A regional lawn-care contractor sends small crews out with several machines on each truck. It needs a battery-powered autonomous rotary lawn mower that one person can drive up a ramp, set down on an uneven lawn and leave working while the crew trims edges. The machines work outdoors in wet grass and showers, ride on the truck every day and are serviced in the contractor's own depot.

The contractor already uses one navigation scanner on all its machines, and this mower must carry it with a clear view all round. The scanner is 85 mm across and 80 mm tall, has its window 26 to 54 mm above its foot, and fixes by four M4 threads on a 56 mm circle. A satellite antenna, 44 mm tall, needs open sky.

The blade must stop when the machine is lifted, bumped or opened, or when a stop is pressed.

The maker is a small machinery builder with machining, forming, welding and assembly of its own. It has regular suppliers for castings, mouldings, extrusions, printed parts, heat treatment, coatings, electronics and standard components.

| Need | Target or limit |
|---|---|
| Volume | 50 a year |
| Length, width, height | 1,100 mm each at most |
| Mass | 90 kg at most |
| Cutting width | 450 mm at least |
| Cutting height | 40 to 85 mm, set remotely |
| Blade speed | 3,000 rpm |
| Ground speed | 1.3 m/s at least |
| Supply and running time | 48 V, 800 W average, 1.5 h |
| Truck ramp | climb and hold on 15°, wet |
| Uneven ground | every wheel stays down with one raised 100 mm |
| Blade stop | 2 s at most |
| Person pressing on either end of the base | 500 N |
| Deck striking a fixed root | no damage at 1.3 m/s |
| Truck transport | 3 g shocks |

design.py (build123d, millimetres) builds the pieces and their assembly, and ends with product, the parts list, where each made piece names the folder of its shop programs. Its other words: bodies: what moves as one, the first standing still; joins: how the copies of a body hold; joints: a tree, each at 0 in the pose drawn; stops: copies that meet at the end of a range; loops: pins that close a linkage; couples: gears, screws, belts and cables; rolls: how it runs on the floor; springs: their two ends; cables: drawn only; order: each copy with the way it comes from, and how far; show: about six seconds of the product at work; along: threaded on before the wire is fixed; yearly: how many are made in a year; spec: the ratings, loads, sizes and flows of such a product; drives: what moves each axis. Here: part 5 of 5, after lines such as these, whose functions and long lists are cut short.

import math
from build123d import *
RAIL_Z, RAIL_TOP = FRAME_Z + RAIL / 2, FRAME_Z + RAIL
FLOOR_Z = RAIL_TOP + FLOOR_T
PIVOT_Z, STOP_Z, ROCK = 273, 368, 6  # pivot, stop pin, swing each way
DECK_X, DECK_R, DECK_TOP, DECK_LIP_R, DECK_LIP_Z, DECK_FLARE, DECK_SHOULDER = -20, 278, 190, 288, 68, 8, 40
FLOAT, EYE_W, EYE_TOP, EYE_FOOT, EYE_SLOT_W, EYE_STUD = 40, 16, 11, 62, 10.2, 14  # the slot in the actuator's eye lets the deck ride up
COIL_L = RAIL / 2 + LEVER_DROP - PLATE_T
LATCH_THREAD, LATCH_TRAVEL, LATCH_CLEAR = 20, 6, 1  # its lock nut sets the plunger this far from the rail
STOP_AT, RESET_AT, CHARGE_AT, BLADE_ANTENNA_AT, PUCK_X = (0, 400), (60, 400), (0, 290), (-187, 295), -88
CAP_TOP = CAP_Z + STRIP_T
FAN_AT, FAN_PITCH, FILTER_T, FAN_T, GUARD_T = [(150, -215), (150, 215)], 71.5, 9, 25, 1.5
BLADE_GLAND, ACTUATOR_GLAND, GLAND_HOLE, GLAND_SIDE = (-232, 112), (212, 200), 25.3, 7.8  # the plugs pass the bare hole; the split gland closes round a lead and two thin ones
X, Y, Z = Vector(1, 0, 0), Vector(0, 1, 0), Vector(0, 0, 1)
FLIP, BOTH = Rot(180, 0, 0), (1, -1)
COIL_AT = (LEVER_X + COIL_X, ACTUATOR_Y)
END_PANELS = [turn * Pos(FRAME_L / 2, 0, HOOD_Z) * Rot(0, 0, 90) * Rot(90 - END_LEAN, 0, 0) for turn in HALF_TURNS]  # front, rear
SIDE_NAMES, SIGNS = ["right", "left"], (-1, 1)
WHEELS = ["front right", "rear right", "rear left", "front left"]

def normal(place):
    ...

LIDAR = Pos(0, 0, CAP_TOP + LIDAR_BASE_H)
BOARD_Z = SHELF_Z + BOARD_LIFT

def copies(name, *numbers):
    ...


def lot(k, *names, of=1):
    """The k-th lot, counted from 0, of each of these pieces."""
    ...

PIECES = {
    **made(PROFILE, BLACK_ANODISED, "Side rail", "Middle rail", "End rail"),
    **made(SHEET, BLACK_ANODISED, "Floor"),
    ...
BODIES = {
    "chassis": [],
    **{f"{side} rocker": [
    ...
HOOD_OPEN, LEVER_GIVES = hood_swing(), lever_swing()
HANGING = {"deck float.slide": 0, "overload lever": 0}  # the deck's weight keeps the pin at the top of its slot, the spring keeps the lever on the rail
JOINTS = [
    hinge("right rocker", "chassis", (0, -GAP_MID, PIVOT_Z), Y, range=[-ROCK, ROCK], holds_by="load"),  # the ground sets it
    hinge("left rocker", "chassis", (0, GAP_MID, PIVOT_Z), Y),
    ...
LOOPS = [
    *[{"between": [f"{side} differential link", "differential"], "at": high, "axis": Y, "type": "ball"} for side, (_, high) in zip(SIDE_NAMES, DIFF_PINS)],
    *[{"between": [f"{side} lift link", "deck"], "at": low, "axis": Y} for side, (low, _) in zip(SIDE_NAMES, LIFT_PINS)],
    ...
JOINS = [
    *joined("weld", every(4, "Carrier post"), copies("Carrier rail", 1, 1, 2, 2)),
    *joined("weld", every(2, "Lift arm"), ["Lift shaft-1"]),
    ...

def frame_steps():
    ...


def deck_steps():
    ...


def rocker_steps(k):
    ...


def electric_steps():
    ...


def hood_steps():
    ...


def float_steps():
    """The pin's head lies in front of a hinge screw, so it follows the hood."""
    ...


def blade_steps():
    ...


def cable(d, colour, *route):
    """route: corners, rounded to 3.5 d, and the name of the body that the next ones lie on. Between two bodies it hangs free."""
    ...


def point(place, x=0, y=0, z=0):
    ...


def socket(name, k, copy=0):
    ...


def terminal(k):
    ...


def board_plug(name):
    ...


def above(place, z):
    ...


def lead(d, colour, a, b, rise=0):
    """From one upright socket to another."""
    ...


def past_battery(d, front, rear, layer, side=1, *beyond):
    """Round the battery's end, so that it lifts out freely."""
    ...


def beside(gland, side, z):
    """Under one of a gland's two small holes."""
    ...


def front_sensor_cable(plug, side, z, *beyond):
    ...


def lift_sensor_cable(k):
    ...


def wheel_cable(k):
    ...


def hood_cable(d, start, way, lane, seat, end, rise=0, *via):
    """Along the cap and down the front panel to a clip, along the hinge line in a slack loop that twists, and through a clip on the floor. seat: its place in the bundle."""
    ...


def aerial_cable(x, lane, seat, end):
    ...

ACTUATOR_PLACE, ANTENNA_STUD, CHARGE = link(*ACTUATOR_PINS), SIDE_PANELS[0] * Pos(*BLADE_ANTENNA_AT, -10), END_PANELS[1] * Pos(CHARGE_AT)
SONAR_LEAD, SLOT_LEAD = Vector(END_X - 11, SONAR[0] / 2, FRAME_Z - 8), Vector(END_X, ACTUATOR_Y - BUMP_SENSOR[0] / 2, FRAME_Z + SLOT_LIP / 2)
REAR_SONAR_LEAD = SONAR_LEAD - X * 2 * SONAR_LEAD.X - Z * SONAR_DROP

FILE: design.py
# Supply rails
#   48 V, 51 A at rated load and 92 A for seconds, battery -> fuse -> main switch -> current sensor -> contactor -> isolating contactor -> distribution block, in 10 mm2:
#       wheel controllers, 2 x 15 A each, in 2 x 2.5 mm2; blade controller, 50 A, in 2 x 6 mm2
#       The isolating contactor closes first and charges the controllers through the other's resistor; a stop opens both
#   57 V, 38 A in pulses, the braking blade -> chopper in the blade controller -> brake resistor, in 2 x 4 mm2
#   48 V, 6 A, taken ahead of the contactors in 6 mm2 -> its own fuses in the distribution block -> both converters, in 2 x 1 mm2
#   24 V, 6 A, converter -> safety board: actuator 1.5 A, four brakes 0.25 A each, two contactor coils, two fans, safety relay, radio stop receiver, sensors,
#       and the blade controller's logic, 0.13 A on a fuse of its own, which a stop leaves on
#   12 V, 10 A, converter -> fuse block -> navigation computer, lidar and router, a fuse each; the satellite receiver takes 5 V from the computer's USB
#   54.6 V, 5 A, charge socket -> the battery's charge port, which is dead until the charger's plug bridges the pilot contact
# Loads and inputs
#   wheel motors: phases (13 A peak), Hall encoder and brake in one 8 mm cable each, to the wheel controller of their side
#   blade motor: phases (40 A peak) and Hall encoder in one 10 mm cable, to the blade controller; its logic supply and run input come with CAN from the safety board
#   actuator: motor and potentiometer in one 6 mm cable, to the bridge and an input of the safety board
#   brakes, contactor coils, fans: switches on the safety board; the brakes' pair runs with CAN to each wheel controller
#   stop button, hood switch and radio stop: a contact of each in both channels of the safety relay, which feeds the contactors' coils, the brakes and the wheel controllers' enable inputs (1.4 A);
#       a stop drops these and the run input at once, and the blade controller brakes the blade into its resistor
#   reset button: in series with both contactors' mirror contacts, to the relay's monitored reset
#   bump sensor, two lift sensors, two near sensors and the battery's charger contact: gates on the safety board, which drop the blade controller's wired run input without software;
#       its microcontroller also stops the wheels on them, and on a tilt that the inertial unit reports
#   CAN: computer, safety board, three controllers, battery, current sensor. Lidar and router: Ethernet. Antennas: coaxial
CABLES = [
    lead(7, "red", terminal(0), socket("Main fuse", 0)),
    lead(7, "red", socket("Main fuse", 1), socket("Main switch", 0)),
    lead(6.5, "red", socket("Main switch", 1), socket("Current sensor", 0)),
    lead(6, "red", socket("Current sensor", 2), socket("Contactor", 0)),
    lead(7, "red", socket("Contactor", 2), socket("Isolating contactor", 0)),
    lead(7, "red", socket("Isolating contactor", 2), socket("Distribution block", 6), 10),
    lead(5, "red", socket("Contactor", 0) + X * 6, socket("Distribution block", 4)),
    lead(7, "black", terminal(2), socket("Distribution block", 3)),
    lead(7, "orange", socket("Distribution block", 0), socket("Wheel controller", 0, 0)),
    lead(7, "orange", socket("Distribution block", 7), socket("Wheel controller", 0, 1)),
    lead(9, "orange", socket("Distribution block", 2), socket("Blade controller", 1)),
    lead(8, "orange", socket("Blade controller", 0), socket("Brake resistor", 0)),
    lead(5, "orange", socket("Distribution block", 1), socket("Converter 12 V", 0)),
    lead(5, "orange", socket("Distribution block", 5), socket("Converter 24 V", 0)),
    past_battery(5, board_plug("left drives"), socket("Wheel controller", 1, 1), 0),
    past_battery(5, board_plug("supply"), socket("Converter 24 V", 1), 1),
    past_battery(4, board_plug("isolator"), socket("Isolating contactor", 1), 5),
    past_battery(4, board_plug("contactor"), socket("Contactor", 1), 2),
    past_battery(4, board_plug("current sensor"), socket("Current sensor", 1), 3),
    past_battery(4, board_plug("blade drive"), socket("Blade controller", 2), 4),
    cable(5, "grey", socket("Converter 12 V", 1), above(socket("Converter 12 V", 1), FLOOR_Z + 64), (-95, -200, FLOOR_Z + 64), above(socket("Fuse block 12 V", 0), FLOOR_Z + 64), socket("Fuse block 12 V", 0)),
    lead(5, "grey", socket("Fuse block 12 V", 3), socket("Navigation computer", 0)),
    lead(4, "grey", socket("Fuse block 12 V", 2), socket("Cellular router", 2), 55),
    past_battery(5, board_plug("hood switch"), socket("Hood switch", 0), 1, -1),
    lead(7, "grey", board_plug("safety relay"), socket("Safety relay", 0), 20),
    past_battery(5, board_plug("right drives"), socket("Wheel controller", 1, 0), 3, -1),
    lead(4, "grey", board_plug("battery"), terminal(3), 14),
    lead(4, "grey", board_plug("computer"), socket("Navigation computer", 4)),
    lead(4, "grey", board_plug("radio stop"), socket("Radio stop receiver", 0)),
    lead(5, "blue", socket("Navigation computer", 1), socket("Cellular router", 1)),
    lead(4, "blue", socket("Navigation computer", 3), socket("Satellite receiver", 1)),
    *[lead(3, "black", board_plug(f"{side} fan"), Vector(x + 28, y - 36 * s, FLOOR_Z + FILTER_T + FAN_T), 30 - 30 * s) for side, s, (x, y) in zip(SIDE_NAMES, SIGNS, FAN_AT)],
    *[wheel_cable(k) for k in range(4)],
    cable(10, "black", socket("Blade controller", 3), above(socket("Blade controller", 3), FLOOR_Z + 110), above(BLADE_GLAND, FLOOR_Z + 110), above(BLADE_GLAND, 300),
          "deck", (DECK_X - 120, 0, 270), (DECK_X - 52, 0, 270)),
    cable(6, "black", board_plug("actuator"), above(board_plug("actuator"), BOARD_Z + 40), above(ACTUATOR_GLAND, BOARD_Z + 40), above(ACTUATOR_GLAND, 290),
          "actuator", point(ACTUATOR_PLACE, -100, 0, 70), point(ACTUATOR_PLACE, -47, 0, 70)),
    front_sensor_cable("bump", -1, 345, above(SLOT_LEAD - Y * 45, 345), SLOT_LEAD - Y * 45, SLOT_LEAD),
    front_sensor_cable("front sonar", 1, 330, (ACTUATOR_GLAND[0] + 60, SONAR_LEAD.Y + 60, 330), SONAR_LEAD + Y * 40, SONAR_LEAD),
    past_battery(4, board_plug("rear sonar"), beside(BLADE_GLAND, 1, SONAR_LEAD.Z), 7, 1, above(beside(BLADE_GLAND, 1, 0), SONAR_LEAD.Z) - X * (SONAR_LEAD.X + BLADE_GLAND[0]), REAR_SONAR_LEAD + Y * 40, REAR_SONAR_LEAD),
    *[lift_sensor_cable(k) for k in range(2)],
    hood_cable(6, point(LIDAR, 0, 2), -Z * 1.6, -6, (-3.2, -1), socket("Navigation computer", 2)),
    hood_cable(4, point(LIDAR, 0, -4), -Z * 2.4, -12, (3.2, -1), socket("Fuse block 12 V", 1), -20),
    aerial_cable(2, -22, (0, 4.3), socket("Cellular router", 0)),
    hood_cable(3, Vector(PUCK_X, 0, CAP_TOP - 10), -Z, -17, (3.9, 2.6), socket("Satellite receiver", 0), 10),
    aerial_cable(-2, 21, (0, 4.3), socket("Radio stop receiver", 1)),
    hood_cable(6, point(END_PANELS[1], *STOP_AT, -47), -normal(END_PANELS[1]), 14, (3.2, -1), board_plug("stop button"), 10),
    cable(3, "black", "hood", *[point(END_PANELS[1], x, STOP_AT[1] + 8 * (x == 0), z) for x, z in ((RESET_AT[0], -33), (RESET_AT[0], -62), (0, -62), (0, -47))]),
    hood_cable(6, point(CHARGE, z=-12), -normal(CHARGE), 6, (-3.2, -1), terminal(1), 10),
    cable(1, "black", "hood", point(CHARGE, 10, 0, 9), point(CHARGE, 18, 0, 9), point(CHARGE, 18, 0, 1.5), point(CHARGE, 9.5, 0, 1.5)),  # the cap's cord
]

product = {
    "name": "Yard.bot autonomous robotic lawn mower",
    "yearly": 50,
    "pieces": PIECES,
    "bodies": BODIES,
    "joins": JOINS,
    "joints": JOINTS,
    "loops": LOOPS,
    "stops": [
        *[{"joint": "right rocker", "at": s * ROCK, "between": ["Standoff-1", "Pivot block-1"]} for s in BOTH],
        {"joint": "hood", "at": HOOD_OPEN, "between": ["Stay bar-1", "Stay rivet-2"]},
        *[{"joint": "deck float.slide", "at": end, "between": ["Float pin-1", "Float eye-1"]} for end in (0, FLOAT)],
        {"joint": "overload lever", "at": 0, "between": ["Overload lever-1", "End rail-1"]},
        {"joint": "overload lever", "at": LEVER_GIVES, "between": ["Overload lever-1", "Floor-1"]},
    ],
    "springs": [{"copy": "Overload spring-1", "from": ["chassis", (*COIL_AT, RAIL_TOP)], "to": ["overload lever", (*COIL_AT, RAIL_TOP - COIL_L)]}],
    "couples": [{"follows": f"{wheel} motor", "drive": f"{wheel} wheel", "between": copies("Sprocket", k + 5, k + 1), "belt": f"Chain-{k + 1}"} for k, wheel in enumerate(WHEELS)],
    "rolls": {"along": X, "wheels": [[f"{wheel} wheel", f"Tyre-{k + 1}"] for k, wheel in enumerate(WHEELS)]},
    "drives": [
        *[{"joint": f"{wheel} wheel", "by": lot(k, "Wheel motor", "Wheel motor shaft"), "rated": 16, "peak": 32, "speed": 780, "brake": True} for k, wheel in enumerate(WHEELS)],
        {"joint": "cut height", "by": ["Height actuator-1", "Height actuator rod-1"], "rated": 750, "peak": 1000, "speed": 8, "brake": True},
        {"joint": "blade", "by": ["Blade motor-1", "Blade motor shaft-1"], "rated": 3.2, "peak": 6, "speed": 18000, "brake": False},  # the controller brakes it electrically, into the brake resistor once the contactors are open
    ],
    "cables": CABLES,
    "order": [*frame_steps(), *deck_steps(), *rocker_steps(0), *rocker_steps(1), *electric_steps(), *hood_steps(), *float_steps(), *blade_steps()],
    "show": [
        {"move": {**HANGING, "cut height": 32, "blade": 720}, "seconds": 1.2},
        {"move": {**HANGING, "cut height": 32, "roll": 500, "blade": 2880}, "seconds": 1.6, "steady": True},
        {"move": {**HANGING, "cut height": 32, "deck float.slide": 25, "roll": 700, "blade": 3600}, "seconds": 0.6, "steady": True},
        {"move": {**HANGING, "cut height": 0, "blade": 3960}, "seconds": 0.8},
        {"move": {"latch": LATCH_TRAVEL}, "seconds": 0.3},
        {"move": {"hood": HOOD_OPEN}, "seconds": 1.2},
    ],
    "spec": {"size": [970, 980, 985], "grams": 82000, "volts": 48, "watts": 800, "run_hours": 1.5, "use": "vehicle, outdoor", "rpm": 3000},
}
